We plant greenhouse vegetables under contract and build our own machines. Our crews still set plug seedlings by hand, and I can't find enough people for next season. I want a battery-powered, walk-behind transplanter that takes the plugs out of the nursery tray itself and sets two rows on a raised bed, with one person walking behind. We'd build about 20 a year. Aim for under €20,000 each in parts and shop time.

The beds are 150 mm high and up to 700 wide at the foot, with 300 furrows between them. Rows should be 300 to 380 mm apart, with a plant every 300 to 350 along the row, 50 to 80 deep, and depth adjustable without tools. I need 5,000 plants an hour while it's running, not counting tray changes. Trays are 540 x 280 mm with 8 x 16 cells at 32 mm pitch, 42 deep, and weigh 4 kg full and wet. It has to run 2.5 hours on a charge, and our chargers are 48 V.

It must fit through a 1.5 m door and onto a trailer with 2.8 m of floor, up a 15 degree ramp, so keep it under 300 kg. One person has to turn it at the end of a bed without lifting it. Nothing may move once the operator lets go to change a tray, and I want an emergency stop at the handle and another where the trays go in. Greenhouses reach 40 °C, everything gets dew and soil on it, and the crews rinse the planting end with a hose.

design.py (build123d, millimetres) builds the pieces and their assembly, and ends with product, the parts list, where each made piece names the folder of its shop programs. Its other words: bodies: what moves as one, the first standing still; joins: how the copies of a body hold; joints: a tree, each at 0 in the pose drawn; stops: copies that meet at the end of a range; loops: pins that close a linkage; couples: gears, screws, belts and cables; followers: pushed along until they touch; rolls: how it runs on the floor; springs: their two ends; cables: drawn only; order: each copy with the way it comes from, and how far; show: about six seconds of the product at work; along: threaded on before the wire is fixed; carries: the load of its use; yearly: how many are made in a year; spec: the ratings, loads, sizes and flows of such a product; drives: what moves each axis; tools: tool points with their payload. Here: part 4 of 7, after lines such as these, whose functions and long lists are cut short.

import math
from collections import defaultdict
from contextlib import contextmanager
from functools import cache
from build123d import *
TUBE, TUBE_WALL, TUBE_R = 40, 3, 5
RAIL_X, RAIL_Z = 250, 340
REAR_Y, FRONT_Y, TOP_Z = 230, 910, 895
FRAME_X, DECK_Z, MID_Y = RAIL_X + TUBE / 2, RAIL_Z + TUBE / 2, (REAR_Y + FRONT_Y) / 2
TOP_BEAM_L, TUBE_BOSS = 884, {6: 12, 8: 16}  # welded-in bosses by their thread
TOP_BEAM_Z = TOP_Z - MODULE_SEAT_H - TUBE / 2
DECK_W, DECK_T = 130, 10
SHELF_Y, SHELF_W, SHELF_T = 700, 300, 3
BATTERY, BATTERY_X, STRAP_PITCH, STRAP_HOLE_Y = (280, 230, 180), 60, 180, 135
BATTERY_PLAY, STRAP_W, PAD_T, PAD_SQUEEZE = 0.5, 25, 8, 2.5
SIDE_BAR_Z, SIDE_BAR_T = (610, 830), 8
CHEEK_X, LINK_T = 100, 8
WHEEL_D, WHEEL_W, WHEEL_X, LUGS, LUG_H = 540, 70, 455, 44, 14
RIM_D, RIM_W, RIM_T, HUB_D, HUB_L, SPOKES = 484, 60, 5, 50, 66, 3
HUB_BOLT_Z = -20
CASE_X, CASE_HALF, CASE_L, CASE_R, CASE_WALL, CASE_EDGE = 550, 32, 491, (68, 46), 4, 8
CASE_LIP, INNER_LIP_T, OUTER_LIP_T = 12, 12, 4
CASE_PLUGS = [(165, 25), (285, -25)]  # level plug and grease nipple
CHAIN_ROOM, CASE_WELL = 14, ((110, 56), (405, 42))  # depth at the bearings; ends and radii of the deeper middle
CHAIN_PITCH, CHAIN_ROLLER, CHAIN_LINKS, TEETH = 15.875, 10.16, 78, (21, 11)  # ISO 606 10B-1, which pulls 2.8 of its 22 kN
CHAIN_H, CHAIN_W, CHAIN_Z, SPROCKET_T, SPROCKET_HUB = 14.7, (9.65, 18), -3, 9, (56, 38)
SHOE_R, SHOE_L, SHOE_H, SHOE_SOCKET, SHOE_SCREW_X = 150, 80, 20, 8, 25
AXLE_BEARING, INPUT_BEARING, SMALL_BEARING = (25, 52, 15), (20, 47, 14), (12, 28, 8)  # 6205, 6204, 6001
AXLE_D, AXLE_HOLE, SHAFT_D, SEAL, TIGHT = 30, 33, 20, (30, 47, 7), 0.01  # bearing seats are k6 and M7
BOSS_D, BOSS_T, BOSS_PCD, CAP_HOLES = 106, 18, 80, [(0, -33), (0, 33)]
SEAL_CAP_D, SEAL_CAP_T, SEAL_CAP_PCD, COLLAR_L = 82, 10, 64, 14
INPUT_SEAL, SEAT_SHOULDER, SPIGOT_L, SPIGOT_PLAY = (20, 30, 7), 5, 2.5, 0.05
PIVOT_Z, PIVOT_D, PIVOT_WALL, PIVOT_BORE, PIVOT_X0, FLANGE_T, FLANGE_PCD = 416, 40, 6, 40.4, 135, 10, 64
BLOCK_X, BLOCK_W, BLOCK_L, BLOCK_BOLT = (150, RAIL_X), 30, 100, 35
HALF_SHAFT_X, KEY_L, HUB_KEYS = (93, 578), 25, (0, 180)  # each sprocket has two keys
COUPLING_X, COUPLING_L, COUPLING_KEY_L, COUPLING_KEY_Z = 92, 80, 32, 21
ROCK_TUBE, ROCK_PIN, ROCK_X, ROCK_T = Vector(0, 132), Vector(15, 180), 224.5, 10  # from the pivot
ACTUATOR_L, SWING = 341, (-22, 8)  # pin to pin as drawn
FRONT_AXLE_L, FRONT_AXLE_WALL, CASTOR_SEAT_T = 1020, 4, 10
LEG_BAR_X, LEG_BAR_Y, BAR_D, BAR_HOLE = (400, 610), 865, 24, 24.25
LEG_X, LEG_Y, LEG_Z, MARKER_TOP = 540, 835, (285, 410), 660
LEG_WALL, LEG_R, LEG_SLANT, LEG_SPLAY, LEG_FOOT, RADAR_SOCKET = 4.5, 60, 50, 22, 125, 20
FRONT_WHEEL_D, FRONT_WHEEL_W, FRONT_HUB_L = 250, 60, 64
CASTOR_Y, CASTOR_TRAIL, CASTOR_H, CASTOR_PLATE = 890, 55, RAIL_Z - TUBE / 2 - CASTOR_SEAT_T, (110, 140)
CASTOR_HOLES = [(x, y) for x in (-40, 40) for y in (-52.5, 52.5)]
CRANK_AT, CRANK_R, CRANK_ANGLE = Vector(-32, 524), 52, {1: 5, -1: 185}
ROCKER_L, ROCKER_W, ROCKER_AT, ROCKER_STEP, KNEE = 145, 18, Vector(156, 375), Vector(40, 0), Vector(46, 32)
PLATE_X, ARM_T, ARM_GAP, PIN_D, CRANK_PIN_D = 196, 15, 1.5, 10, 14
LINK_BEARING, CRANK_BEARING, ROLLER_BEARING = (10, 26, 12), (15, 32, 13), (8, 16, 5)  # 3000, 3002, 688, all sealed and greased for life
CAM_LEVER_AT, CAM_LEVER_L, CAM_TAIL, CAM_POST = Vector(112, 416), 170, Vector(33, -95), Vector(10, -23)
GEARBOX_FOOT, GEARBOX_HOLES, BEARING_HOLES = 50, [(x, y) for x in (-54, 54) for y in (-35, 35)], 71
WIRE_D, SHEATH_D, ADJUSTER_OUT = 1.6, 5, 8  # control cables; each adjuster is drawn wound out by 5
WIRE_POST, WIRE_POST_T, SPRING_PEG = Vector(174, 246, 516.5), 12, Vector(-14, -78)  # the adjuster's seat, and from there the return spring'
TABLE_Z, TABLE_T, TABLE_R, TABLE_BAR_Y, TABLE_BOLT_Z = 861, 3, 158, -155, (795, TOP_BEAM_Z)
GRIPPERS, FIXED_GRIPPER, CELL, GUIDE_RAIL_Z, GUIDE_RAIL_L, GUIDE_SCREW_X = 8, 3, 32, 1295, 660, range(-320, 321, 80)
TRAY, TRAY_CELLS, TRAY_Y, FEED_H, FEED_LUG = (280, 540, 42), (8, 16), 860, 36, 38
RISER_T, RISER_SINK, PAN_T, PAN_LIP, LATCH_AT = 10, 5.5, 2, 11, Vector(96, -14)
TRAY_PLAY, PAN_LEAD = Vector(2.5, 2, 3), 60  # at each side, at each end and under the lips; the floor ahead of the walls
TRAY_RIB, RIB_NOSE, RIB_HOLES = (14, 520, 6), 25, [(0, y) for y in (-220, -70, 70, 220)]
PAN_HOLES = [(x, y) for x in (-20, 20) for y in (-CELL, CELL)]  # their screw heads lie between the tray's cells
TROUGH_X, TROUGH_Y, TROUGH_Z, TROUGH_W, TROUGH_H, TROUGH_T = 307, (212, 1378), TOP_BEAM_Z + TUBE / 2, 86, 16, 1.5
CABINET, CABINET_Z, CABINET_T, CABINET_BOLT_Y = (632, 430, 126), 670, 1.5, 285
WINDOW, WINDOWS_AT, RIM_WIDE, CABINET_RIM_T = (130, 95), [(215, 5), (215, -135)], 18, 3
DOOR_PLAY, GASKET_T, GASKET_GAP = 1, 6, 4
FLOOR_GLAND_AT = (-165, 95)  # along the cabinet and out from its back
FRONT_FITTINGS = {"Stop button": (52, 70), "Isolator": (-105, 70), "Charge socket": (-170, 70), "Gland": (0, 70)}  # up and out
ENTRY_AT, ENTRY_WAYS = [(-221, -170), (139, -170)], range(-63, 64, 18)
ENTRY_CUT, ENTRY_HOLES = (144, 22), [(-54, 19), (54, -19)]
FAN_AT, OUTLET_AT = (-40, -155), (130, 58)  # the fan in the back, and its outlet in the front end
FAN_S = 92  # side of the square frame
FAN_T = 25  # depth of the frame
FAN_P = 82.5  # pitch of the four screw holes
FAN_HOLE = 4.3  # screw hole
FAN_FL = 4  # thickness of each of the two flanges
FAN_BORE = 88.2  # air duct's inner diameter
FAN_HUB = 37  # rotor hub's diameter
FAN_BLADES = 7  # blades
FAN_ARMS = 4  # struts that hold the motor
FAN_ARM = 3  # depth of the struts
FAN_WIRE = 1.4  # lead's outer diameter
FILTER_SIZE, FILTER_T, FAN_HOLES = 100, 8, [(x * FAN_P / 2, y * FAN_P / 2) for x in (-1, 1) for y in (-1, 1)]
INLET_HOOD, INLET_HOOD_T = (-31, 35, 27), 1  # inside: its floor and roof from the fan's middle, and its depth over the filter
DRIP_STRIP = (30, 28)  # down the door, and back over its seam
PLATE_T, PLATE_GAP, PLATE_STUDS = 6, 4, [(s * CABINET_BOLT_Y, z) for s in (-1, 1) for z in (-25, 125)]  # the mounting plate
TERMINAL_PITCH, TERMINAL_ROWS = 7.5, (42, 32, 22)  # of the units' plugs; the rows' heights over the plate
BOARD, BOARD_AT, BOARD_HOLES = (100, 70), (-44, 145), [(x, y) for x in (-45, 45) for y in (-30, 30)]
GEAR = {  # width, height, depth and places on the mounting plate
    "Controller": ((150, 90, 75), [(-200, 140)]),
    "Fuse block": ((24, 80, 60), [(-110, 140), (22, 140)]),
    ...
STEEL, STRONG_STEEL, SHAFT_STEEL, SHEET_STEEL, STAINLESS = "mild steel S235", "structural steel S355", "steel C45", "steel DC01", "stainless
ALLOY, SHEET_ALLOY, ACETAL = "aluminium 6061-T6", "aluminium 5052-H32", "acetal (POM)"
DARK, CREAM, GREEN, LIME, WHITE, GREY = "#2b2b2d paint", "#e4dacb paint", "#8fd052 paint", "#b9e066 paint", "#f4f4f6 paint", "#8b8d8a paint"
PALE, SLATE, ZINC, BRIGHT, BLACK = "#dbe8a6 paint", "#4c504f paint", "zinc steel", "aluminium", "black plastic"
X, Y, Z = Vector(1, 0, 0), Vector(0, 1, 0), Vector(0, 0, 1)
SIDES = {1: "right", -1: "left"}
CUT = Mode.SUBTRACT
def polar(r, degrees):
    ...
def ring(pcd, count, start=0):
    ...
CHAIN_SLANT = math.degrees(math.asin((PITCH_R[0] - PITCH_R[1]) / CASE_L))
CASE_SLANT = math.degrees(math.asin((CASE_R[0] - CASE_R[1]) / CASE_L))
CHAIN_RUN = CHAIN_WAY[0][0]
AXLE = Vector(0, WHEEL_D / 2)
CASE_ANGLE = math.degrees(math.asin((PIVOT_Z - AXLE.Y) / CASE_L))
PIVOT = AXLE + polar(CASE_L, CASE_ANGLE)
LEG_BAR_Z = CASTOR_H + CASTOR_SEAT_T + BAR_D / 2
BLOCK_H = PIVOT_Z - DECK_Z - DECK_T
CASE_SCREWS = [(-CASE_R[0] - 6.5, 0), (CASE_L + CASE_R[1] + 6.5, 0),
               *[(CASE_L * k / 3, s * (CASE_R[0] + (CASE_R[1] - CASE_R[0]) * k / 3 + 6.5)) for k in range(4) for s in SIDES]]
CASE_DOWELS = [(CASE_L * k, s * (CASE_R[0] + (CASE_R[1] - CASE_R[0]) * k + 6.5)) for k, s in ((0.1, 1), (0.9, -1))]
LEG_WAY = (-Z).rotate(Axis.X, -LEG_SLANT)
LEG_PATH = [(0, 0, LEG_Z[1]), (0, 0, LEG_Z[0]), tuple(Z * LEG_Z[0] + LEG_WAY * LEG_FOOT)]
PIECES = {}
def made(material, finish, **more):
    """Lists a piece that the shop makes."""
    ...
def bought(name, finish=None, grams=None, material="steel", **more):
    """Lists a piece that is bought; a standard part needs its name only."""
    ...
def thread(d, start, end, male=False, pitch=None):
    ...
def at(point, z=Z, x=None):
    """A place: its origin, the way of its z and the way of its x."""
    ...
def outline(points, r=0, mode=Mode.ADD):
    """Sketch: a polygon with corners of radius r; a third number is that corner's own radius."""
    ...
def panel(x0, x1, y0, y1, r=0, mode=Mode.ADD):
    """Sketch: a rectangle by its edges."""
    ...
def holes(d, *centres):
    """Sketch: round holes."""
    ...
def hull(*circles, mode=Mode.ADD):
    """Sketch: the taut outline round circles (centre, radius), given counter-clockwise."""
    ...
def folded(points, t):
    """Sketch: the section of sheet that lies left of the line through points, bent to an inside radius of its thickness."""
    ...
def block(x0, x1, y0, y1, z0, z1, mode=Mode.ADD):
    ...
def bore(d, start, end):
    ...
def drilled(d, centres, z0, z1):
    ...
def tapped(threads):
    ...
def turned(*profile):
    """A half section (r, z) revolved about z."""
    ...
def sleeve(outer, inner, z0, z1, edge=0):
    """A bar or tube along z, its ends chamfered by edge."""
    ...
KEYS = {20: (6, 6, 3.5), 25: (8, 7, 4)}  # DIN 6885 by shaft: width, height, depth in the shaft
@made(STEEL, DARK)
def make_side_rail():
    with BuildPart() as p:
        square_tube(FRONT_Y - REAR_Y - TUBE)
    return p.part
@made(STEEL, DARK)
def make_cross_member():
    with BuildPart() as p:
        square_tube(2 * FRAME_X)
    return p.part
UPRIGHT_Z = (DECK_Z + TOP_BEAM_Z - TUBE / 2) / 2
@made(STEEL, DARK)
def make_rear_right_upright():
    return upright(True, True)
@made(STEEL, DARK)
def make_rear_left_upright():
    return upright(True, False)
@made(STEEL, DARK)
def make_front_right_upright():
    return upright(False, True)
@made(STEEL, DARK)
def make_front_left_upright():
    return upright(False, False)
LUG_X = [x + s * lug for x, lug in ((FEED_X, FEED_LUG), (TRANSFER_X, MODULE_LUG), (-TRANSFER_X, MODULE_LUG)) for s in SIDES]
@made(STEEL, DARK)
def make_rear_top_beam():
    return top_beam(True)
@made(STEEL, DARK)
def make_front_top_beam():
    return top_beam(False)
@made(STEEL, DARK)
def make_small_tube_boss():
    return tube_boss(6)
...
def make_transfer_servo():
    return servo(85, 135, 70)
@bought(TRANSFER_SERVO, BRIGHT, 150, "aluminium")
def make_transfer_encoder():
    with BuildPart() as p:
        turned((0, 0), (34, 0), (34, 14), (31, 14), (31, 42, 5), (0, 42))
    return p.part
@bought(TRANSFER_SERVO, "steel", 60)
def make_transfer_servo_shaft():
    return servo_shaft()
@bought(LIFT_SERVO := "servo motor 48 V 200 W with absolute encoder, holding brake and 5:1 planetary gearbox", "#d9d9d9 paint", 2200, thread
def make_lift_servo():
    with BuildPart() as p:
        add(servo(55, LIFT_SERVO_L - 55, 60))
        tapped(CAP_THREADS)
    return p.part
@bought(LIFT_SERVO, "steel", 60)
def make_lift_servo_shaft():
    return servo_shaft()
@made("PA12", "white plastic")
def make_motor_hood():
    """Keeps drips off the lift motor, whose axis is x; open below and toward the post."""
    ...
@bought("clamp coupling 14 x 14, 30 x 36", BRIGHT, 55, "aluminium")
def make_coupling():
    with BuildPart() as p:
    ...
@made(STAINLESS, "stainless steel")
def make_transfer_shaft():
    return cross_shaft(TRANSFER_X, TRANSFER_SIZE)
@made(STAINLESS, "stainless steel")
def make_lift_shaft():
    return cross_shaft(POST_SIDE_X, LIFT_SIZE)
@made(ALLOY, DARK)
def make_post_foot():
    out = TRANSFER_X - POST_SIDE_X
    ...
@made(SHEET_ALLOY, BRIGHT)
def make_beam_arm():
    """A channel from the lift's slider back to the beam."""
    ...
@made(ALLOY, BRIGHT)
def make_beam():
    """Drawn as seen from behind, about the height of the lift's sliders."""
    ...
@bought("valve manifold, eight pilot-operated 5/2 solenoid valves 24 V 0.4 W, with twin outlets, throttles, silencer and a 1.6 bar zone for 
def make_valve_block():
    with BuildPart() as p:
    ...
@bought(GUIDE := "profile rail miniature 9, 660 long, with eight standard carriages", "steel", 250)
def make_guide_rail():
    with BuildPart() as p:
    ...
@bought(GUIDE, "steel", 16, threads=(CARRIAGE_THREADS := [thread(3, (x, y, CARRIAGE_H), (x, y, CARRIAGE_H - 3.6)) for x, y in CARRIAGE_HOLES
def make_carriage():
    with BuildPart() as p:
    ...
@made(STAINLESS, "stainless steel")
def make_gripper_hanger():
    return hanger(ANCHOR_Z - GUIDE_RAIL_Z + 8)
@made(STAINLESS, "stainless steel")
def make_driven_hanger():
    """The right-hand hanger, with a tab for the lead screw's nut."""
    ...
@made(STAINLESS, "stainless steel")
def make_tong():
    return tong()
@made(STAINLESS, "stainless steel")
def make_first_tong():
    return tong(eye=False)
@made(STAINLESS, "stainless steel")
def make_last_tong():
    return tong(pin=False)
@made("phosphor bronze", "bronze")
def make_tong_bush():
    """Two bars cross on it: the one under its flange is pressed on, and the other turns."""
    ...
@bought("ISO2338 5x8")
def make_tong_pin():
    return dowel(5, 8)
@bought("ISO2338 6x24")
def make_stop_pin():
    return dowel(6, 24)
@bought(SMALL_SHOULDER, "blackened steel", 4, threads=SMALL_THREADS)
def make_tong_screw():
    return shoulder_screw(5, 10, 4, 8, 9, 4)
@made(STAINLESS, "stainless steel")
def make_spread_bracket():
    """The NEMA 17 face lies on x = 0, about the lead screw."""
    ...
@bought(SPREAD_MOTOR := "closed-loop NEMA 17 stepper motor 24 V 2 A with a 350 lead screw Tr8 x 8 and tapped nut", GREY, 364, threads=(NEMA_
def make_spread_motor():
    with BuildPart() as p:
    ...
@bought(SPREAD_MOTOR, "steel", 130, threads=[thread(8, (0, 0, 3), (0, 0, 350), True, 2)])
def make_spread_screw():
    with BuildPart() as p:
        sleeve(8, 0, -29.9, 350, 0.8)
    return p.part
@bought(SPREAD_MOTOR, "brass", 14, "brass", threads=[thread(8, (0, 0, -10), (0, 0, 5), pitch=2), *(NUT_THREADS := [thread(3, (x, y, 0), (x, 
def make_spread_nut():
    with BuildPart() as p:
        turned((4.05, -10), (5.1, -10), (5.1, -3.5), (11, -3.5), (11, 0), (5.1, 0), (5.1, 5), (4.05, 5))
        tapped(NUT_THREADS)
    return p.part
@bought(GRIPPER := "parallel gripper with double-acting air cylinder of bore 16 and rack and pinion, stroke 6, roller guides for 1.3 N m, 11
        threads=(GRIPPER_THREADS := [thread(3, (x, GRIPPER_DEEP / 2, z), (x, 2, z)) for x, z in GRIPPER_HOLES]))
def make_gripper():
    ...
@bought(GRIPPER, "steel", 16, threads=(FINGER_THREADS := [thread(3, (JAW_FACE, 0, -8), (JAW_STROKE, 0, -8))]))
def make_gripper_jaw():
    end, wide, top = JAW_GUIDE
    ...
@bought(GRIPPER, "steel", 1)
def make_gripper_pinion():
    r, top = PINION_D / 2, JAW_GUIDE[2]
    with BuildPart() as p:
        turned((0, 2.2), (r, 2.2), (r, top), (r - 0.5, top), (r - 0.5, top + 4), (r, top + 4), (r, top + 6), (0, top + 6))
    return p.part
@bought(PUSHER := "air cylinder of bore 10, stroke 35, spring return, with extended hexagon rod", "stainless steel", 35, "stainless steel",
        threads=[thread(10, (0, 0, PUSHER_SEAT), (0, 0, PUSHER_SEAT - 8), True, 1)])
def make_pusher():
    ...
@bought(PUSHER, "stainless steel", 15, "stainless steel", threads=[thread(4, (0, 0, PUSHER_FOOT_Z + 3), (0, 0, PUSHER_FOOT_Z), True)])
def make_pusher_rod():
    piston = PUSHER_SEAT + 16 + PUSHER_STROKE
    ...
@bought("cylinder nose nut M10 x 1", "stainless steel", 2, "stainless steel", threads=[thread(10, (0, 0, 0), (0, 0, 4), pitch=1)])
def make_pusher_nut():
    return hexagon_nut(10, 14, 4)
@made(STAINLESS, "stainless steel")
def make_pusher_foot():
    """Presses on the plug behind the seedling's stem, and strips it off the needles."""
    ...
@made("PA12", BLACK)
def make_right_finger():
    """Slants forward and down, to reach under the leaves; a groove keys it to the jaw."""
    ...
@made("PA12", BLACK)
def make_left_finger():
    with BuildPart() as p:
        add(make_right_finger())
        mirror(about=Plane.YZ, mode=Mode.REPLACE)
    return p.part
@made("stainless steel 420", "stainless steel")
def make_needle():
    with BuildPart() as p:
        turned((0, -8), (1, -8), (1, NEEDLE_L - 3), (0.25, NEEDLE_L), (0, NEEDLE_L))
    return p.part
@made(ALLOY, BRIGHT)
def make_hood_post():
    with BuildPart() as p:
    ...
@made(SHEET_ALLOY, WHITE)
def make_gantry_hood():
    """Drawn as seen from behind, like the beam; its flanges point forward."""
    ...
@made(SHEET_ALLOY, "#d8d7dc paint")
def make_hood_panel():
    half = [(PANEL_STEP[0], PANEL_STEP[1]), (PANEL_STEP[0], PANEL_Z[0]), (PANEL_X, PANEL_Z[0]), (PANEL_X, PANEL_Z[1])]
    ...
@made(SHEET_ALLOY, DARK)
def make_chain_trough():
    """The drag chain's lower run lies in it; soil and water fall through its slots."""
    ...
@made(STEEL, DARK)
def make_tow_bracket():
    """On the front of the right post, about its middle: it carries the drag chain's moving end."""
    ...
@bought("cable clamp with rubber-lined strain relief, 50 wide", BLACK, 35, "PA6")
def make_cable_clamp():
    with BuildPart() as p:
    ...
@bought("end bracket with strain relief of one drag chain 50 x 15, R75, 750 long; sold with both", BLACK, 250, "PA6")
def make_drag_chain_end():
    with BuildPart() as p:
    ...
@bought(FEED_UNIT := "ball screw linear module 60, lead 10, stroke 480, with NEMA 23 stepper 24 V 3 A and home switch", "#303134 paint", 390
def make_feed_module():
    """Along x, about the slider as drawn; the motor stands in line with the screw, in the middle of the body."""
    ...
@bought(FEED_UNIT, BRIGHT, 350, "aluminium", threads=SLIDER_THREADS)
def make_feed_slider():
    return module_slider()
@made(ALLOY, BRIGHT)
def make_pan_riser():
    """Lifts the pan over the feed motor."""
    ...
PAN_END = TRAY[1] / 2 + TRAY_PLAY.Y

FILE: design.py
@made(SHEET_ALLOY, BRIGHT)
def make_tray_pan():
    """A 540 x 280 plug tray slides in from the front, up to the rear stop; the lips hold its rim down while plugs are pulled."""
    w, high, t, mouth = TRAY[0] / 2 + TRAY_PLAY.X + PAN_T, TRAY[2] + TRAY_PLAY.Z + 2 * PAN_T, PAN_T, PAN_END - PAN_LEAD
    lip = w - t - PAN_LIP
    with BuildPart() as p:
        with BuildSketch(Plane.XZ.offset(-mouth)):
            folded([(-lip, high), (-w, high), (-w, 0), (w, 0), (w, high), (lip, high)], t)
        extrude(amount=mouth + PAN_END - 6)
        with BuildSketch():
            outline([(-125, mouth), (125, mouth), (125, PAN_END - 6, 6), (-125, PAN_END - 6, 6)])
        extrude(amount=t)
        with BuildSketch(Plane.YZ):
            folded([(-PAN_END - t, high), (-PAN_END - t, 0), (10 - PAN_END, 0)], t)
        extrude(amount=100, both=True)
        with BuildSketch(Plane.YZ.offset(LATCH_AT.X)):
            folded([(PAN_END - 10, 0), (PAN_END - t, 0), (PAN_END - t, LATCH_AT.Y - 10)], t)
        extrude(amount=14, both=True)
        bore(6.4, (LATCH_AT.X, PAN_END - t, LATCH_AT.Y), (LATCH_AT.X, PAN_END, LATCH_AT.Y))
        drilled(5.5, [(y, x) for x, y in PAN_HOLES], 0, t)
        drilled(4.5, RIB_HOLES, 0, t)
    return p.part


@made(SHEET_ALLOY, BRIGHT)
def make_tray_rib():
    """Runs between the tray's middle cells, and centres them within 0.5 however the rim is trimmed. Its nose leads the tray in before the rim meets the walls."""
    w, end = TRAY_RIB[0] / 2, TRAY_RIB[1] / 2
    with BuildPart() as p:
        with BuildSketch():
            outline([(-w, -end), (w, -end), (w, end - RIB_NOSE), (2, end), (-2, end), (-w, end - RIB_NOSE)], 1.5)
            holes(4, *RIB_HOLES)
        extrude(amount=TRAY_RIB[2])
    return p.part


@made(ACETAL, BLACK)
def make_tray_latch():
    """A turn button: upright, it keeps the tray against the rear stop."""
    with BuildPart() as p:
        with BuildSketch():
            hull(((0, 0), 10), ((0, TRAY[2] + PAN_T - LATCH_AT.Y - 2), 6))
            holes(6.3, (0, 0))
        extrude(amount=6)
    return p.part


@bought("plug tray 540 x 280, 128 cells", BLACK, 160, "PS", prop=True)
def make_plug_tray():
    with BuildPart() as cell:
        for inset, mode in ((0, Mode.ADD), (0.8, CUT)):
            for z, size in ((inset, 14.6), (TRAY[2], CELL - 0.4)):
                with BuildSketch(Plane.XY.offset(z)):
                    Rectangle(size - 2 * inset, size - 2 * inset)
            loft(ruled=True, mode=mode)
    with BuildPart() as p:
        with BuildSketch(Plane.XY.offset(TRAY[2])):
            RectangleRounded(*TRAY[:2], 8)
            with GridLocations(CELL, CELL, *TRAY_CELLS):
                Rectangle(CELL - 1.4, CELL - 1.4, mode=CUT)
        extrude(amount=-1)
        with GridLocations(CELL, CELL, *TRAY_CELLS):
            add(cell.part, clean=False)
    return p.part


# ======== Cabinet

def pan(width, height, depth, t):
    """Sheet on z = 0 with four sides folded up."""
    for plane, half, other in ((Plane.XZ, width / 2, height / 2), (Plane.YZ, height / 2, width / 2)):
        with BuildSketch(plane) as section:
            folded([(-half, depth), (-half, 0), (half, 0), (half, depth)], t)
        extrude(section.sketch, amount=other - 2 * t - 0.5, both=True)


CABINET_BOLTS = [(s * CABINET_BOLT_Y, z - CABINET_Z) for s in SIDES for z in SIDE_BAR_Z]
ENTRY_SCREWS = [(x + u, y + v) for x, y in ENTRY_AT for u, v in ENTRY_HOLES]
CABINET_END = CABINET[0] / 2 - CABINET_T
DOOR_SCREWS = [(x * (CABINET[0] - RIM_WIDE) / 2, y * (CABINET[1] - RIM_WIDE) / 2) for x in (-1, -1 / 3, 1 / 3, 1) for y in (-1, 0, 1) if y or abs(x) == 1]
DRIP_SCREWS = [(x, y) for x, y in DOOR_SCREWS if y < 0]


@made(SHEET_STEEL, WHITE)
def make_cabinet():
    """Back, roof and floor; the ends and the rim are welded on all round.
    Its units lose 120 W. If the fan drives 35 m3/h through the two filters and the inlet's hood, the air inside stays within 8 K of the greenhouse's."""
    half, deep = CABINET[1] / 2, CABINET[2]
    with BuildPart() as p:
        with BuildSketch(Plane.YZ):
            folded([(-half, deep), (-half, 0), (half, 0), (half, deep)], CABINET_T)
        extrude(amount=CABINET_END, both=True)
        with BuildSketch():
            with Locations(*ENTRY_AT):
                RectangleRounded(*ENTRY_CUT, 5)
        extrude(amount=CABINET_T, mode=CUT)
        drilled(6.6, CABINET_BOLTS, 0, CABINET_T)
        drilled(6, PLATE_STUDS, 0, CABINET_T)
        drilled(3.3, ENTRY_SCREWS, 0, CABINET_T)
        drilled(FAN_BORE, [FAN_AT], 0, CABINET_T)
        drilled(4.5, [(FAN_AT[0] + x, FAN_AT[1] + y) for x, y in FAN_HOLES], 0, CABINET_T)
        bore(16.2, (FLOOR_GLAND_AT[0], -half, FLOOR_GLAND_AT[1]), (FLOOR_GLAND_AT[0], 0, FLOOR_GLAND_AT[1]))
    return p.part


def cabinet_end(fittings, outlet=None):
    half, deep = CABINET[1] / 2, CABINET[2]
    with BuildPart() as p:
        with BuildSketch():
            outline([(-half, deep, 0), (-half, 0), (half, 0), (half, deep, 0)], 2 * CABINET_T)
            for name, place in fittings.items():
                holes(16.2 if name == "Gland" else 22.3, place)
            if outlet:
                holes(FAN_BORE, outlet)
                holes(3.3, *[(outlet[0] + x, outlet[1] + y) for x, y in FAN_HOLES])
        extrude(amount=CABINET_T)
    return p.part


@made(SHEET_STEEL, WHITE)
def make_cabinet_rear_end():
    return cabinet_end({})


@made(SHEET_STEEL, WHITE)
def make_cabinet_front_end():
    return cabinet_end(FRONT_FITTINGS, OUTLET_AT)


def door_frame(inset, hole, thick):
    with BuildPart() as p:
        with BuildSketch():
            Rectangle(CABINET[0] - 2 * inset, CABINET[1] - 2 * inset)
            RectangleRounded(CABINET[0] - 2 * (RIM_WIDE - inset), CABINET[1] - 2 * (RIM_WIDE - inset), 3, mode=CUT)
            holes(hole, *DOOR_SCREWS)
        extrude(amount=thick)
    return p.part


@made(STEEL, WHITE)
def make_cabinet_rim():
    return door_frame(0, 4, CABINET_RIM_T)


@made("foam", "black rubber")
def make_door_gasket():
    """Closed-cell EPDM; spacers on the screws set its squeeze."""
    return door_frame(1, 8, GASKET_T)


@bought("aluminium spacer 4.3 x 8 x 4", BRIGHT, 0.4, "aluminium")
def make_door_spacer():
    with BuildPart() as p:
        sleeve(8, 4.3, 0, GASKET_GAP)
    return p.part


DOOR_Z = CABINET[2] + CABINET_RIM_T + GASKET_GAP + CABINET_T


@made(SHEET_STEEL, WHITE)
def make_cabinet_door():
    """Its outer face lies on z = 0, and its y points down."""
    with BuildPart() as p:
        pan(*[size + 2 * (CABINET_T + DOOR_PLAY) for size in CABINET[:2]], 22, CABINET_T)
        with BuildSketch():
            with Locations(*[(x, -y) for x, y in WINDOWS_AT]):
                RectangleRounded(*WINDOW, 4)
        extrude(amount=CABINET_T, mode=CUT)
        drilled(4.5, DOOR_SCREWS, 0, CABINET_T)
    return p.part


@made(SHEET_ALLOY, WHITE)
def make_drip_strip():
    """Covers the seam over the door, under the door's upper screws."""
    top, t = -CABINET[1] / 2 - DOOR_PLAY - CABINET_T, CABINET_T
    with BuildPart() as p:
        with BuildSketch(Plane.YZ):
            folded([(top + DRIP_STRIP[0], 0), (top, 0), (top, DRIP_STRIP[1])], t)
        extrude(amount=CABINET[0] / 2 + DOOR_PLAY + t, both=True)
        drilled(4.5, DRIP_SCREWS, -t, 0)
    return p.part


@bought(FAN := "axial fan 92 x 92 x 25, 24 V, 87 m3/h", BLACK, 49.9, "PBT-GF30")
def make_fan_frame():
    with BuildPart() as frame:
        with BuildSketch(Plane.XY, Plane.XY.offset(FAN_T - FAN_FL)):
            RectangleRounded(FAN_S, FAN_S, (FAN_S - FAN_P) * 0.42)
        extrude(amount=FAN_FL)
        with Locations((0, 0, FAN_T / 2)):
            Cylinder(FAN_S / 2 - 0.2, FAN_T)
            Cylinder(FAN_BORE / 2, FAN_T, mode=Mode.SUBTRACT)
        with Locations((0, 0, FAN_ARM / 2)):
            Cylinder(FAN_HUB / 2, FAN_ARM)  # motor's base, with the circuit board inside
        reach = (FAN_BORE + 1 - FAN_HUB) / 2 + 1
        for k in range(FAN_ARMS):
            with Locations(Location((0, 0, 0), (0, 0, 360 / FAN_ARMS * k - 90)) * Location((FAN_HUB / 2 - 1 + reach / 2, 0, FAN_ARM / 2))):
                Box(reach, 2 * FAN_WIRE + 1.4, FAN_ARM)
        with Locations(*[(x, y, FAN_T / 2) for x in (-FAN_P / 2, FAN_P / 2) for y in (-FAN_P / 2, FAN_P / 2)]):
            Cylinder(FAN_HOLE / 2, FAN_T, mode=Mode.SUBTRACT)
        with Locations((0, -FAN_HUB / 2 + 1 - FAN_S / 2, FAN_WIRE / 2)):
            Box(2 * FAN_WIRE + 0.1, FAN_S, FAN_WIRE + 0.1, mode=Mode.SUBTRACT)  # the leads' channel, out through the flange
    return frame.part


@bought(FAN, BLACK, 34.4, "PBT-GF30")
def make_fan_rotor():
    low, high = FAN_ARM + 0.4, FAN_T - 0.5
    tall, tip = high - low - 0.8, FAN_BORE / 2 - 0.012 * FAN_S - 0.1
    with BuildPart() as blade:
        for r, lean in ((FAN_HUB / 2 - 0.6, 48), (tip + 2, 28)):
            c, s = math.cos(math.radians(lean)), math.sin(math.radians(lean))
            half = tall / s / 2 * 0.94
            with BuildSketch(Plane((r, 0, (low + high) / 2), (0, c, s), (1, 0, 0))):
                with BuildLine():
                    ThreePointArc((-half, 0), (0, half * 0.14 + 0.5 + FAN_S / 150), (half, 0))
                    ThreePointArc((half, 0), (0, half * 0.14), (-half, 0))
                make_face()
        loft()
        with Locations((0, 0, (low + high) / 2)):
            Cylinder(tip, high - low, mode=Mode.INTERSECT)
    with BuildPart() as rotor:
        with Locations((0, 0, (low + high) / 2)):
            Cylinder(FAN_HUB / 2, high - low)
        fillet(rotor.edges().group_by(Axis.Z)[-1], FAN_HUB * 0.04)
        for k in range(FAN_BLADES):
            add(blade.part.rotate(Axis.Z, 360 / FAN_BLADES * k))
    return rotor.part


@bought("louvred air filter with washable mat for a 92 fan, IP54", "#c9c9c4 plastic", 45, "ABS")
def make_air_filter():
    """Its y points up; the mat isn't drawn"""
    with BuildPart() as p:
        with BuildSketch():
            RectangleRounded(FILTER_SIZE, FILTER_SIZE, 5)
            holes(FAN_BORE, (0, 0))
            holes(4.5, *FAN_HOLES)
        extrude(amount=FILTER_T)
        with BuildSketch(Plane.YZ):
            with GridLocations(8, 1, 9, 1):
                outline([(2, 1), (3.5, 1), (-2, FILTER_T - 1), (-3.5, FILTER_T - 1)])
        extrude(amount=FAN_S / 2, both=True)
    return p.part


@made(STAINLESS, "stainless steel")
def make_inlet_hood():
    """Keeps the hose's jet off the inlet's filter, and is held by the filter's screws. Folded from one sheet, open in front; its rear corners are welded shut."""
    (low, high, deep), t, half = INLET_HOOD, INLET_HOOD_T, FILTER_SIZE / 2
    edge = half - 2 * t - 1
    with BuildPart() as p:
        with BuildSketch(Plane.YZ.offset(-half)):
            folded([(-half, 0), (low, 0), (low, deep), (high, deep), (high, 0), (half, 0)], t)
        extrude(amount=half + edge)
        with BuildSketch(Plane.XZ.offset(t - low)):
            folded([(edge, deep), (half - t, deep), (half - t, 0)], t)
        extrude(amount=low - high - 2 * t)
        for y in (low - t, high):
            block(edge, half - t, y, y + t, 0, deep)
        drilled(4.5, FAN_HOLES, 0, t)
    return p.part


@made("acrylic", "#5c5a5c plastic")
def make_window():
    with BuildPart() as p:
        with BuildSketch():
            RectangleRounded(WINDOW[0] + 24, WINDOW[1] + 24, 6)
        extrude(amount=3)
    return p.part


@made(SHEET_ALLOY, BRIGHT)
def make_mounting_plate():
    """It also spreads the heat of the drives."""
    with BuildPart() as p:
        with BuildSketch():
            panel(-295, 295, -95, 205, 5)
            holes(6.6, *PLATE_STUDS)
            with Locations(*CABINET_BOLTS):  # room for a socket on the cabinet's own nuts
                RectangleRounded(32, 24, 5, mode=CUT)
            holes(4, *[(x, y + s * (size[1] / 2 + 7)) for size, spots in GEAR.values() for x, y in spots for s in SIDES])
            holes(3, *[(BOARD_AT[0] + x, BOARD_AT[1] + y) for x, y in BOARD_HOLES])
        extrude(amount=PLATE_T)
    return p.part


@bought("STUD M6x20")
def make_plate_stud():
    with BuildPart() as p:
        turned((0, 0), (3, 0), (3, 19.4), (2.4, 20), (0, 20))
    return p.part


@bought("aluminium spacer 6.4 x 12 x 4", BRIGHT, 2, "aluminium")
def make_plate_spacer():
    with BuildPart() as p:
        sleeve(12, 6.4, 0, PLATE_GAP)
    return p.part


@bought("cable entry plate IP65 with gasket, eight sealing grommets with strain relief", BLACK, 40, "PA6")
def make_entry_plate():
    with BuildPart() as p:
        with BuildSketch():
            RectangleRounded(ENTRY_CUT[0] + 16, 50, 6)
            holes(13, *[(x, 0) for x in ENTRY_WAYS])
            holes(4.5, *ENTRY_HOLES)
        extrude(amount=5)
    return p.part


@bought("GLAND M16")
def make_gland():
    with BuildPart() as p:
        turned((5, -8), (8, -8), (8, 0), (10.6, 0), (10.6, 3.5), (7.6, 3.5), (7.6, 5.5), (10.6, 5.5), (10.6, 19), (7.6, 25), (5, 25))
    return p.part


@bought("gland lock nut M16 x 1.5", BLACK, 2, "PA6", threads=[thread(16, (0, 0, 0), (0, 0, 5), pitch=1.5)])
def make_gland_nut():
    return hexagon_nut(16, 22, 5)


def bulkhead_fitting(d, deep):
    """Its body lies behind the wall at z = 0, and its M22 barrel passes through."""
    turned((0, -deep), (d / 2, -deep), (d / 2, 0), (11, 0), (11, 12), (0, 12))


BULKHEAD_THREAD = [thread(22, (0, 0, 0), (0, 0, 12), True, 1)]


@bought("battery isolator switch 48 V 100 A, IP65, with removable key", "#e8424d plastic", 130, "PA6", threads=BULKHEAD_THREAD)
def make_isolator():
    with BuildPart() as p:
        bulkhead_fitting(44, 40)
        block(-10, 10, -3, 3, 12, 40)
    return p.part


@bought("keyed charging socket 48 V 15 A, IP65, with cap", BLACK, 45, "PA6", threads=BULKHEAD_THREAD)
def make_charge_socket():
    with BuildPart() as p:
        bulkhead_fitting(30, 30)
        sleeve(20, 0, 12, 20, 1)
    return p.part


def switchgear(name):
    """A case with two fixing ears, and a keyed terminal plug under it."""
    w, h, d = GEAR[name][0]
    with BuildPart() as p:
        block(-w / 2, w / 2, -h / 2, h / 2, 0, d)
        chamfer(p.edges().group_by(Axis.Z)[-1], 2)
        block(-10, 10, -h / 2 - 13, h / 2 + 13, 0, 3)
        block(1 - w / 2, w / 2 - 1, -h / 2 - 2, -h / 2, TERMINAL_ROWS[-1] - 5, TERMINAL_ROWS[0] + 5)
        drilled(4.5, ring(h + 14, 2, 90), 0, 3)
    return p.part


@bought("motion PLC 24 V 12 W, 48 points, pulse outputs and analogue inputs", "#c9c9c4 plastic", 600, "ABS")
def make_controller():
    return switchgear("Controller")


@bought("DC converter 48 V to 24 V 600 W", BRIGHT, 800, "aluminium")
def make_converter():
    return switchgear("Converter")


@bought("electronic fuse block 24 V 40 A, eight channels of 2 to 10 A", "grey plastic", 150, "PA6")
def make_fuse_block():
    return switchgear("Fuse block")


@bought("two-pole DC contactor 48 V 100 A with precharge and a safety relay with two two-channel inputs and an undelayed output, coil 24 V", BLACK, 550, "PA6")
def make_contactor():
    return switchgear("Contactor")


@bought("bus bar block 48 V 150 A with four fuses: 50, 30, 30 and 15 A", BLACK, 220, "PA6")
def make_distribution_block():
    return switchgear("Distribution block")


@bought("brushless drive 48 V 25 A", "black paint", 500, "aluminium")
def make_planter_drive():
    return switchgear("Planter drive")


@bought("traction drive 48 V 50 A with brake output", BRIGHT, 1000, "aluminium")
def make_traction_drive():
    return switchgear("Traction drive")


@bought("stepper drive 24 V 5 A", "black paint", 280, "aluminium")
def make_stepper_drive():
    return switchgear("Stepper drive")


@bought("servo drive 48 V 30 A peak with brake output", "black paint", 500, "aluminium")
def make_servo_drive():
    return switchgear("Servo drive")


@bought("relay module 24 V 10 A, reversing pair, one more contact and two through terminals", "#3f6fb0 plastic", 130, "PA6")
def make_height_relay():
    return switchgear("Height relay")


@bought("DC isolator and circuit breaker 63 A, two poles", "white plastic", 240, "PA6")
def make_breaker():
    return switchgear("Breaker")


@bought("two-pole DC fuse holder for 16 mm2, with 20 A fuses", "white plastic", 110, "PA6")
def make_charge_fuse():
    return switchgear("Charge fuse")


@made("FR4", "green plastic")
def make_valve_board():
    with BuildPart() as p:
        with BuildSketch():
            Rectangle(*BOARD)
            holes(3.2, *BOARD_HOLES)
        extrude(amount=1.6)
    return p.part


@bought("hexagon standoff M3 x 10, male and female", "brass", 2, "brass", threads=[thread(3, (0, 0, 0), (0, 0, -6), True), thread(3, (0, 0, 10), (0, 0, 4))])
def make_board_standoff():
    with BuildPart() as p:
        with BuildSketch():
            RegularPolygon(2.75, 6, major_radius=False)
        extrude(amount=10)
        sleeve(3, 0, -6, 0)
        drilled(3, [(0, 0)], 4, 10)
    return p.part


@bought("radar ground speed sensor 24 V with pulse output, socket 24", "#b9c2d6 plastic", 120, "aluminium", threads=(RADAR_THREADS := [thread(6, (19, 0, -RADAR_SOCKET / 2), (11, 0, -RADAR_SOCKET / 2))]))
def make_travel_sensor():
    """Looks back at the soil from the right leg, so that wheel slip doesn't change the plants' spacing."""
    with BuildPart() as p:
        turned((BAR_HOLE / 2, -RADAR_SOCKET), (19, -RADAR_SOCKET), (19, 30, 8), (0, 30), (0, 0), (BAR_HOLE / 2, 0))
        tapped(RADAR_THREADS)
    return p.part


# ======== Standard parts

CAP_HEAD = {3: 5.5, 4: 7, 5: 8.5, 6: 10, 8: 13, 10: 16}
NUTS = {4: (7, 3.2, 5), 5: (8, 4.7, 6.2), 6: (10, 5.2, 7), 8: (13, 6.8, 9.2), 10: (16, 8.4, 11.4), 12: (18, 10.8, 14.4), 16: (24, 14.8, 19.6)}
WASHERS = {6: (6.4, 12, 1.6), 8: (8.4, 16, 1.6), 12: (13, 24, 2.5)}
WAVE_GAP = 0.6  # a wave washer M6 is squeezed to this
STANDARDS = {"Cap screw": "ISO4762", "Button screw": "ISO7380", "Hexagon screw": "ISO4017", "Set screw": "ISO4026", "Tapping screw": "TAPPING",
             "Lock nut": "ISO10511", "Thin nut": "ISO4035", "Washer": "ISO7089", "Wave washer": "DIN137"}


def socket(across, top, depth):
    with BuildSketch(Plane.XY.offset(top)) as hexagon:
        RegularPolygon(across / 2, 6, major_radius=False)
    extrude(hexagon.sketch, amount=-depth, mode=CUT)


@cache
def make_cap_screw(d, length):
    r = CAP_HEAD[d] / 2
    with BuildPart() as p:
        turned((0, -length), (d / 2, -length), (d / 2, 0), (r, 0), (r, 0.9 * d), (0.9 * r, d), (0, d))
        socket(0.8 * d, d, 0.55 * d)
    return p.part


@cache
def make_button_screw(d, length):
    with BuildPart() as p:
        turned((0, -length), (d / 2, -length), (d / 2, 0), (0.95 * d, 0), (0.86 * d, 0.22 * d), (0.4 * d, 0.55 * d), (0, 0.55 * d))
        socket(0.6 * d, 0.55 * d, 0.33 * d)
    return p.part


@cache
def make_hexagon_screw(d, length):
    with BuildPart() as p:
        with BuildSketch():
            RegularPolygon(NUTS[d][0] / 2, 6, major_radius=False)
        extrude(amount=2 * d / 3)
        turned((0, -length), (d / 2 - 0.6, -length), (d / 2, 0.6 - length), (d / 2, 0), (0, 0))
    return p.part


@cache
def make_set_screw(d, length):
    with BuildPart() as p:
        turned((0, -length), (d / 2 - 0.6, -length), (d / 2, 0.6 - length), (d / 2, 0), (0, 0))
        socket(d / 2, 0, d / 2)
    return p.part


@cache
def make_tapping_screw(d, length):
    with BuildPart() as p:
        turned((0, -length), (0.1 * d, -length), (d / 2, 0.8 * d - length), (d / 2, 0), (0.95 * d, 0), (0.95 * d, 0.4 * d), (0.6 * d, 0.74 * d), (0, 0.74 * d))
        socket(0.6 * d, 0.74 * d, 0.4 * d)
    return p.part


def hexagon_nut(d, across, high):
    with BuildPart() as p:
        with BuildSketch():
            RegularPolygon(across / 2, 6, major_radius=False)
            holes(d, (0, 0))
        extrude(amount=high)
    return p.part


@cache
def make_lock_nut(d):
    across, high, overall = NUTS[d]
    with BuildPart() as p:
        add(hexagon_nut(d, across, high))
        sleeve(0.9 * across, d, high, overall)
    return p.part


@cache
def make_thin_nut(d):
    return hexagon_nut(d, NUTS[d][0], d / 2)


@cache
def make_washer(d):
    inner, outer, thick = WASHERS[d]
    with BuildPart() as p:
        sleeve(outer, inner, 0, thick)
    return p.part


@cache
def make_wave_washer(d):
    with BuildPart() as p:
        sleeve(WASHERS[d][1], WASHERS[d][0], 0, 0.5)  # drawn flat
    return p.part


def dowel(d, length):
    with BuildPart() as p:
        sleeve(d, 0, 0, length, d / 10)
    return p.part


def key(shaft, length=KEY_L):
    width, height, depth = KEYS[shaft]
    with BuildPart() as p:
        with BuildSketch(Plane((shaft / 2 - depth, 0, 0), x_dir=Z, z_dir=X)):
            Rectangle(length, width)
        extrude(amount=height)
    return p.part


@bought("square-ended parallel key DIN6885 B 6 x 6 x 25", "steel", 7)
def make_shaft_key():
    return key(SHAFT_D)


@bought("square-ended parallel key DIN6885 B 6 x 6 x 32", "steel", 9)
def make_coupling_key():
    return key(SHAFT_D, COUPLING_KEY_L)


@bought("square-ended parallel key DIN6885 B 8 x 7 x 25", "steel", 11)
def make_axle_key():
    return key(AXLE_BEARING[0])


def bearing_ring(size, outer):
    d, outside, wide = size
    between = d + 0.32 * (outside - d)
    with BuildPart() as p:
        sleeve(*((outside, between + 0.1) if outer else (between, d)), 0, wide)
    return p.part


@bought("BEARING 6205")
def make_axle_bearing_outer():
    return bearing_ring(AXLE_BEARING, True)


@bought("BEARING 6205")
def make_axle_bearing_inner():
    return bearing_ring(AXLE_BEARING, False)


@bought("BEARING 6204")
def make_input_bearing_outer():
    return bearing_ring(INPUT_BEARING, True)


@bought("BEARING 6204")
def make_input_bearing_inner():
    return bearing_ring(INPUT_BEARING, False)


@bought(BEARING_6001 := "sealed deep-groove ball bearing 6001-2RS, 12 x 28 x 8", "steel", 15)
def make_small_bearing_outer():
    return sealed_ring(SMALL_BEARING, True)


@bought(BEARING_6001, "steel", 7)
def make_small_bearing_inner():
    return sealed_ring(SMALL_BEARING, False)


@bought("BEARING 688")
def make_roller_bearing_outer():
    return bearing_ring(ROLLER_BEARING, True)


@bought("BEARING 688")
def make_roller_bearing_inner():
    return bearing_ring(ROLLER_BEARING, False)


# ======== Where each copy stands, in the order of assembly

PLACES, BODIES, ORDER = defaultdict(list), defaultdict(list, frame=[]), []
JOINS, JOINTS, LOOPS, COUPLES, FOLLOWERS, STOPS, SPRINGS, DRIVES, CABLES = ([] for _ in range(9))
_benches = [ORDER]


def place_copy(piece, body, place):
    PLACES[piece].append(place)
    BODIES[body].append(f"{piece}-{len(PLACES[piece])}")
    return BODIES[body][-1]


def step(copies, *path, **more):
    """The copies come in by path, which is given from their place outward."""
    way = {"from": list(path[0].normalized()), "travel": path[0].length} if len(path) == 1 else {"path": [list(move) for move in path]} if path else {}
    _benches[-1].append({"put": list(copies), **way, **more})
    return copies


def fit(piece, body, places, *path, **more):
    """One copy, or one for each place of a list."""
    names = step([place_copy(piece, body, p) for p in (places if isinstance(places, list) else [places])], *path, **more)
    return names if isinstance(places, list) else names[0]


def fit_unit(parts, *path):
    """The parts (piece, body, place) of one bought unit."""
    return step([place_copy(*part) for part in parts], *path)


@contextmanager
def bench(name, *path):
    """What is fitted inside is built aside, and then comes in by path."""
    _benches.append([])
    yield
    steps = _benches.pop()
    _benches[-1].append({"group": name, "steps": steps})
    step([f"@{name}"], *path)


def axis(place):
    return place.z_axis.direction


def spot(place, *point):
    return (place * Pos(*point)).position

def standard(kind, d, length=0):
    """Lists a standard screw, nut or washer, and returns its name."""
    size = f"{d}x{length}" if kind == "Tapping screw" else f"M{d}x{length}" if length else f"M{d}"
    PIECES[f"{kind} {size}"] = {"bought": f"{STANDARDS[kind]} {size}", "finish": "stainless steel"}
    return f"{kind} {size}"


def fasten(kind, d, length, body, places, *path):
    """Standard screws, nuts or washers; each comes in along its own z. Screws in tapped metal are set with thread locker."""
    return [fit(standard(kind, d, length), body, place, axis(place) * ((length or 3 * d) + 3), *path) for place in places]


def screws(kind, d, length, body, place, centres=((0, 0),), z=0, down=False, *path):
    """Screws whose heads bear at height z of a piece; down, on its underside."""
    return fasten(f"{kind} screw", d, length, body, [place * at((x, y, z), -Z if down else Z) for x, y, *_ in centres], *path)


def bolt(d, length, body, heads, grip_length, *path):
    """Cap screws through the work, with lock nuts."""
    fasten("Cap screw", d, length, body, heads, *path)
    fasten("Lock nut", d, 0, body, [head * at((0, 0, -grip_length), -Z) for head in heads], *path)


def friction_bolt(body, head, grip_length):
    """An M6 bolt whose lock nut is run down on a wave washer. Returns the bolt."""
    far = head * at((0, 0, -grip_length), -Z)
    (screw,) = fasten("Cap screw", 6, 20, body, [head])
    fasten("Washer", 6, 0, body, [far])
    fasten("Wave washer", 6, 0, body, [far * Pos(0, 0, WASHERS[6][2])])
    fasten("Lock nut", 6, 0, body, [far * Pos(0, 0, WASHERS[6][2] + WAVE_GAP)])
    return screw


def join(kind, first, *others):
    JOINS.extend([first, other, kind] for other in others)


def bearing(name, outer_body, inner_body, place, seat, way):
    outer, inner = fit_unit([(f"{name} bearing outer", outer_body, place), (f"{name} bearing inner", inner_body, place)], way * 40)
    join("press", outer, seat)
    return inner


def fit_adjuster(body, seat):
    """A cable adjuster, locked by its nut. Returns where the sheath ends."""
    with bench(f"adjuster {len(PLACES['Cable adjuster']) + 1}", axis(seat) * 20):
        fit("Cable adjuster", body, seat * Pos(0, 0, ADJUSTER_OUT))
        fasten("Thin nut", 6, 0, body, [seat * at((0, 0, 3), -Z)])
    return body, spot(seat, 0, 0, ADJUSTER_OUT + 2), axis(seat)


def joint(kind, name, on, point, way, span=None, **more):
    """The body that it moves has the joint's name."""
    JOINTS.append({"name": name, "type": kind, "on": on, "moves": name, "at": list(point), "axis": list(way), **({"range": list(span)} if span else {}), **more})


def stops(name, low, high):
    """The pairs of copies that meet at the two ends of a joint's range."""
    span = next(j["range"] for j in JOINTS if j["name"] == name)
    STOPS.extend({"joint": name, "at": end, "between": list(pair)} for end, pair in zip(span, (low, high)))


def loop(a, b, point, way, **more):
    LOOPS.append({"between": [a, b], "at": list(point), "axis": list(way), **more})


def drive(name, by, rated, peak, speed, **more):
    DRIVES.append({"joint": name, "by": list(by), "rated": rated, "peak": peak, "speed": speed, **more})


def across(x, yz):
    return Vector(x, yz.X, yz.Y)


def outward(s, x, yz, turn=0):
    """On side s, with z pointing outward; x points forward, raised by turn."""
    return at(across(s * x, yz), X * s, across(0, polar(1, turn)))


def flat(s, x, t, yz, turn=0):
    """A plate, drawn as seen from the right, between x and x + t on side s."""
    return outward(1, x if s > 0 else -x - t, yz, turn)


def plug_ends(tube, half, yz, piece="Frame plug"):
    join("press", tube, *[fit(piece, "frame", outward(s, half, yz), X * s * 16) for s in SIDES])


def weld_bosses(piece, body, plate, s, *points):
    join("weld", plate, *fit(piece, body, [outward(s, PLATE_X + LINK_T, v) for v in points], X * s * 20))


def weld_frame():
    f = "frame"
    rear = fit("Cross member", f, at((0, REAR_Y, RAIL_Z), X))
    rails = fit("Side rail", f, [at((s * RAIL_X, MID_Y, RAIL_Z), Y) for s in SIDES], Z * 60)
    front = fit("Front axle", f, at((0, FRONT_Y, RAIL_Z), X), Y * 60)
    for piece in (rear, front, fit("Deck", f, Pos(0, PIVOT.X, DECK_Z), Z * 30), shelf := fit("Shelf", f, Pos(0, SHELF_Y, DECK_Z), Z * 30)):
        join("weld", piece, *rails)
    for s in SIDES:
        join("weld", fit("Castor seat", f, Pos(s * WHEEL_X, CASTOR_Y, CASTOR_H), -Z * 30), front, fit("Leg bar", f, outward(s, 0, Vector(LEG_BAR_Y, LEG_BAR_Z)), Z * 30))
    join("weld", shelf, *fit("Battery stop", f, [Pos(BATTERY_X, 0) * flat(s, BATTERY[0] / 2 + BATTERY_PLAY, SHELF_T, Vector(SHELF_Y, DECK_Z + SHELF_T)) for s in SIDES], Z * 30))
    cheeks = fit("Cheek", f, [flat(s, CHEEK_X, LINK_T, CRANK_AT) for s in SIDES], -Y * 60)
    join("weld", rear, *cheeks, *(stands := fit("Rocker stand", f, [flat(s, PLATE_X, LINK_T, ROCKER_AT) for s in SIDES], -Y * 60)))
    for s, stand in zip(SIDES, stands):
        join("weld", stand, fit("Lever boss", f, outward(-s, -PLATE_X, CAM_LEVER_AT), -X * s * 20))
        weld_bosses("Rocker boss", f, stand, s, ROCKER_AT, ROCKER_AT + ROCKER_STEP)
    join("weld", fit("Stem seat", f, Pos(0, 0, STEM_SEAT_Z), -Z * 30), *cheeks)
    join("weld", fit("Gearbox bridge", f, Pos(0, CRANK_AT.X, CRANK_AT.Y - GEARBOX_FOOT - LINK_T), -Y * 120), *cheeks)
    join("weld", rear, *fit("Wire post", f, [at((s * WIRE_POST.X, WIRE_POST.Y, WIRE_POST.Z), X) for s in SIDES], Y * 30))
    for end, y, member in (("Rear", REAR_Y, rear), ("Front", FRONT_Y, front)):
        uprights = [fit(f"{end} {name} upright", f, Pos(s * RAIL_X, y, UPRIGHT_Z), Z * 100) for s, name in SIDES.items()]
        top = fit(f"{end} top beam", f, at((0, y, TOP_BEAM_Z), X), Z * 60)
        join("weld", member, *uprights)
        join("weld", top, *uprights, *fit("Module seat", f, [Pos(x, y, TOP_Z) for x in LUG_X], Z * 45),
             fit("Small tube boss", f, Pos(TROUGH_X, y, TROUGH_Z), Z * 45))
        join("weld", uprights[0], *fit("Small tube boss", f, [at((FRAME_X, y, z), X) for z in SIDE_BAR_Z], X * 45))
        for s, post in zip(SIDES, uprights) if y == REAR_Y else ():
            for z, tube in zip(TABLE_BOLT_Z, (post, top)):
                join("weld", tube, fit("Large tube boss", f, at((s * RAIL_X, y - TUBE / 2, z), -Y), -Y * 45))
    beam = fit("Actuator beam", f, at((0, FRONT_Y, ACTUATOR_AT.Y), X), Y * 60)
    join("weld", beam, *uprights, fit("Actuator tab", f, outward(1, -3, ACTUATOR_AT), -Y * 30))
    for tube, half, y, z in ((rear, FRAME_X, REAR_Y, RAIL_Z), ("Rear top beam-1", TOP_BEAM_L / 2, REAR_Y, TOP_BEAM_Z), (top, TOP_BEAM_L / 2, FRONT_Y, TOP_BEAM_Z)):
        plug_ends(tube, half, Vector(y, z))
    plug_ends(front, FRONT_AXLE_L / 2, Vector(FRONT_Y, RAIL_Z), "Axle plug")


def fit_rock_frame():
    blocks = [outward(s, x, PIVOT, 90 - 90 * s) for s in SIDES for x in BLOCK_X]
    fit("Pivot block", "frame", blocks, Z * 80)
    with bench("rock frame", Z * 560):
        tie = fit("Rock tube", "cases", outward(1, 0, PIVOT + ROCK_TUBE))
        join("weld", tie, fit("Rock tab", "cases", outward(1, -3, PIVOT + ROCK_TUBE), X * 260))
        for s in SIDES:
            lever = fit("Rock lever", "cases", flat(s, ROCK_X, ROCK_T, PIVOT), X * s * 30)
            tube = fit("Pivot tube", "cases", outward(s, PIVOT_X0, PIVOT), X * s * 130)
            join("weld", lever, tie, tube)
            join("weld", tube, fit("Pivot flange", "cases", outward(s, CASE_X - CASE_HALF - FLANGE_T, PIVOT, CASE_ANGLE), X * s * 30))
    for s in SIDES:
        join("press", tie, fit("Rock plug", "cases", outward(s, ROCK_X + ROCK_T, PIVOT + ROCK_TUBE), X * s * 14))
    for b in blocks:
        fit("Pivot block", "frame", b * Rot(0, 0, 180), Z * 25, Y * 90, Z * 500)
        fit("Block plate", "frame", top := b * at((0, BLOCK_H, 0), Y), Z * 15)
        screws("Cap", 8, 110, "frame", top, ring(2 * BLOCK_BOLT, 2), DECK_T)


def fit_height_actuator():
    foot, eye = across(0, ACTUATOR_AT), across(0, PIVOT + ROCK_PIN)
    actuator = fit_unit([("Height actuator", "actuator", at(foot, -Y, Z)), ("Height rod", "actuator rod", at(eye, -Y, Z))], Z * 80)
    bolt(10, 45, "actuator", [at(foot + X * 14, X)], 28)
    bolt(10, 45, "actuator rod", [at(eye + X * 12.5, X)], 25)
    joint("hinge", "cases", "frame", across(0, PIVOT), X, SWING)
    joint("hinge", "actuator", "frame", foot, X)
    joint("slide", "actuator rod", "actuator", eye, -Y)
    loop("actuator rod", "cases", eye, X)
    drive("cases", actuator, 1000, 1080, 1.6, brake=True)


def fit_chain_case(s, output_of):
    case, wheel, shaft, out = outward(s, CASE_X, AXLE, CASE_ANGLE), f"{SIDES[s]} wheel", f"{SIDES[s]} half shaft", X * s
    low, high = case * Rot(0, 0, s * (90 - CHAIN_SLANT)), input_place(s)
    up = across(0, polar(1, 90 + CASE_ANGLE + CASE_SLANT))
    shoe = at(spot(case, SHOE_AT.position.X, s * SHOE_AT.position.Y, 0), out, up.cross(out))

    def fit_keys(piece, body, place):
        for seat in [place * Rot(0, 0, a) for a in HUB_KEYS]:
            fit(piece, body, seat, seat.x_axis.direction * 8, out * 40)

    with bench(shaft, out * 480):
        half_shaft = fit("Half shaft", shaft, high)
        fit("Coupling key", shaft, high * Pos(0, 0, COUPLING_X + COUPLING_KEY_Z - CASE_X), high.x_axis.direction * 10)
    join("press", f"Pivot flange-{1 if s > 0 else 2}", fit("Input seal", "cases", high * at((0, 0, SPIGOT_L - CASE_HALF), -Z), out * 80))
    with bench(f"{SIDES[s]} inner case", out * 180):
        inner = fit(f"{SIDES[s].capitalize()} inner case", "cases", case * Rot(180, 0, 0))
        join("press", inner, *fit("Case dowel", "cases", [case * Pos(*v, OUTER_LIP_T - 12) for v in CASE_DOWELS], out * 15))
        rings = [bearing("Axle", "cases", wheel, low * Pos(0, 0, -AXLE_SHOULDER), inner, out),
                 bearing("Input", "cases", shaft, high * Pos(0, 0, -CHAIN_ROOM - INPUT_BEARING[2]), inner, out)]
        boss = case * at((0, 0, -CASE_HALF), -Z)
        join("press", fit("Seal boss", "cases", boss, -out * 30), fit("Axle seal", "cases", boss * Pos(0, 0, BOSS_T - SEAL[2] - 1), -out * 30))
        screws("Cap", 6, 30, "cases", boss, ring(BOSS_PCD, 3, 60), BOSS_T)
        axle = fit("Wheel axle", wheel, low, -out * 130)
        fit_keys("Axle key", wheel, low)
    screws("Cap", 8, 25, "cases", case * Pos(CASE_L, 0, 0), ring(FLANGE_PCD, 6, 30), -CASE_HALF - FLANGE_T, True)
    fit_keys("Shaft key", shaft, high)
    sprockets = [fit("Input sprocket", shaft, high, out * 60), fit("Wheel sprocket", wheel, low, out * 90)]
    fit("Chain shoe", "cases", shoe, out * 40)
    for t, name in SIDES.items():
        with bench(f"{SIDES[s]} case's {name} tension screw", -up * 40):
            fit(standard("Hexagon screw", 6, 70), "cases", shoe * at((t * SHOE_SCREW_X, SHOE_SOCKET - SHOE_H - 70, -INNER_LIP_T / 2), -Y))
            fit(standard("Thin nut", 6), "cases", shoe * at((t * SHOE_SCREW_X, -SHOE_TO_EDGE, -INNER_LIP_T / 2), -Y), up * 40)
    chain = fit("Case chain", "cases", outward(1, s * (CASE_X + CHAIN_Z), AXLE, CASE_ANGLE), in_place="wound")  # laid on and closed by its connecting link
    with bench(f"{SIDES[s]} outer case", out * 80):
        outer = fit("Outer case", "cases", case)
        rings += [bearing("Axle", "cases", wheel, low * Pos(0, 0, CHAIN_ROOM), outer, -out), bearing("Input", "cases", shaft, high * Pos(0, 0, CHAIN_ROOM), outer, -out)]
    join("press", axle, *rings[::2])
    join("press", half_shaft, *rings[1::2])
    screws("Cap", 5, 12, "cases", case, CASE_SCREWS, OUTER_LIP_T)
    screws("Button", 6, 6, "cases", case, CASE_PLUGS[:1], CASE_HALF)
    fit("Grease nipple", "cases", case * Pos(*CASE_PLUGS[1], CASE_HALF), out * 10)
    fit("Case cap", "cases", cap := case * Pos(CASE_L, 0, CASE_HALF), out * 20)
    screws("Button", 5, 16, "cases", cap, CAP_HOLES, 5)
    join("press", fit("Seal cap", "cases", cap := case * Pos(0, 0, CASE_HALF), out * 50), fit("Axle seal", "cases", cap * Pos(0, 0, SEAL_CAP_T - SEAL[2] - 1), out * 50))
    screws("Button", 5, 20, "cases", cap, ring(SEAL_CAP_PCD, 3, 60), SEAL_CAP_T)
    fit("Axle collar", wheel, low * Pos(0, 0, AXLE_SHOULDER), out * 50)
    fasten("Lock nut", 16, 0, wheel, [low * Pos(0, 0, AXLE_SHOULDER + COLLAR_L)])
    with bench(wheel, -out * 69, -Y * 360, out * 300):
        hub, middle = fit("Wheel hub", wheel, low * Pos(0, 0, HUB_Z)), outward(s, WHEEL_X, AXLE, 80)
        spider = fit("Wheel spider", wheel, middle, out * 60)
        rim = fit("Wheel rim", wheel, middle * Rot(0, 0, 60), out * 60)
        join("weld", spider, hub, rim)
        join("glue", fit("Tyre", wheel, middle, out * 80), rim)
    bolt(10, 65, wheel, [low * at((0, s * HUB_D / 2, HUB_Z + HUB_BOLT_Z), Y * s)], HUB_D, -out * 60, -Z * 150)
    joint("hinge", wheel, "cases", case.position, X)
    joint("hinge", shaft, "cases", high.position, X)
    COUPLES.append({"follows": shaft, "drive": wheel, "between": sprockets, "belt": chain})
    drive(wheel, output_of, 150, 300, 120, brake=True, **{"with": "cases"})


def input_place(s):
    """The half shaft, turned so that its sprocket takes the chain's rollers."""
    return outward(s, CASE_X, PIVOT, CASE_ANGLE) * Rot(0, 0, s * (90 - CHAIN_SLANT - (math.ceil(CHAIN_RUN) - CHAIN_RUN) * 360 / TEETH[1]))


def fit_castor(s):
    """The castors trail, so that one braked wheel is enough to turn the machine at the end of a row."""
    fork, wheel, place = f"{SIDES[s]} castor", f"{SIDES[s]} front wheel", Pos(s * WHEEL_X, CASTOR_Y, 0)
    hub = outward(s, WHEEL_X, Vector(CASTOR_Y - CASTOR_TRAIL, FRONT_WHEEL_D / 2))
    fit_unit([("Castor plate", "frame", place), ("Castor fork", fork, place), ("Front disc", wheel, hub), ("Front tyre", wheel, hub)], Y * 300)
    bolt(10, 30, "frame", [place * Pos(*v, CASTOR_H + CASTOR_SEAT_T) for v in CASTOR_HOLES], CASTOR_SEAT_T + 4)
    joint("hinge", fork, "frame", spot(place, 0, 0, CASTOR_H - 21), Z)
    joint("hinge", wheel, fork, hub.position, X)


def leg_place(s):
    return Location((s * LEG_X, LEG_Y, 0), s * LEG_SPLAY)


def fit_front_leg(s):
    clamp, leg = Pos(s * LEG_X, LEG_BAR_Y, LEG_BAR_Z), leg_place(s)
    fit("Leg clamp", "frame", clamp, X * s * 110)
    bolt(8, 55, "frame", [clamp * Pos(0, 0, 20)], 40)
    fit("Front leg", "frame", leg, -Z * 100)
    fasten("Cap screw", 8, 16, "frame", [at((s * LEG_X, LEG_Y - BAR_D / 2 - 16, LEG_BAR_Z), -Y)])
    mast = leg * Pos(0, 7 + LEG_WALL - BAR_D / 2)
    join("press", fit("Sighting rod", "frame", mast * Pos(0, 0, LEG_Z[1] - 25), Z * 40), fit("Rod plug", "frame", mast * Pos(0, 0, MARKER_TOP), Z * 14))
    fasten("Set screw", 6, 8, "frame", [mast * at((0, 15, LEG_Z[1] - 12), Y)])


SENSOR_AT, LEG_PLUG_AT = [leg_place(s) * at(LEG_PATH[-1], LEG_WAY) for s in SIDES]
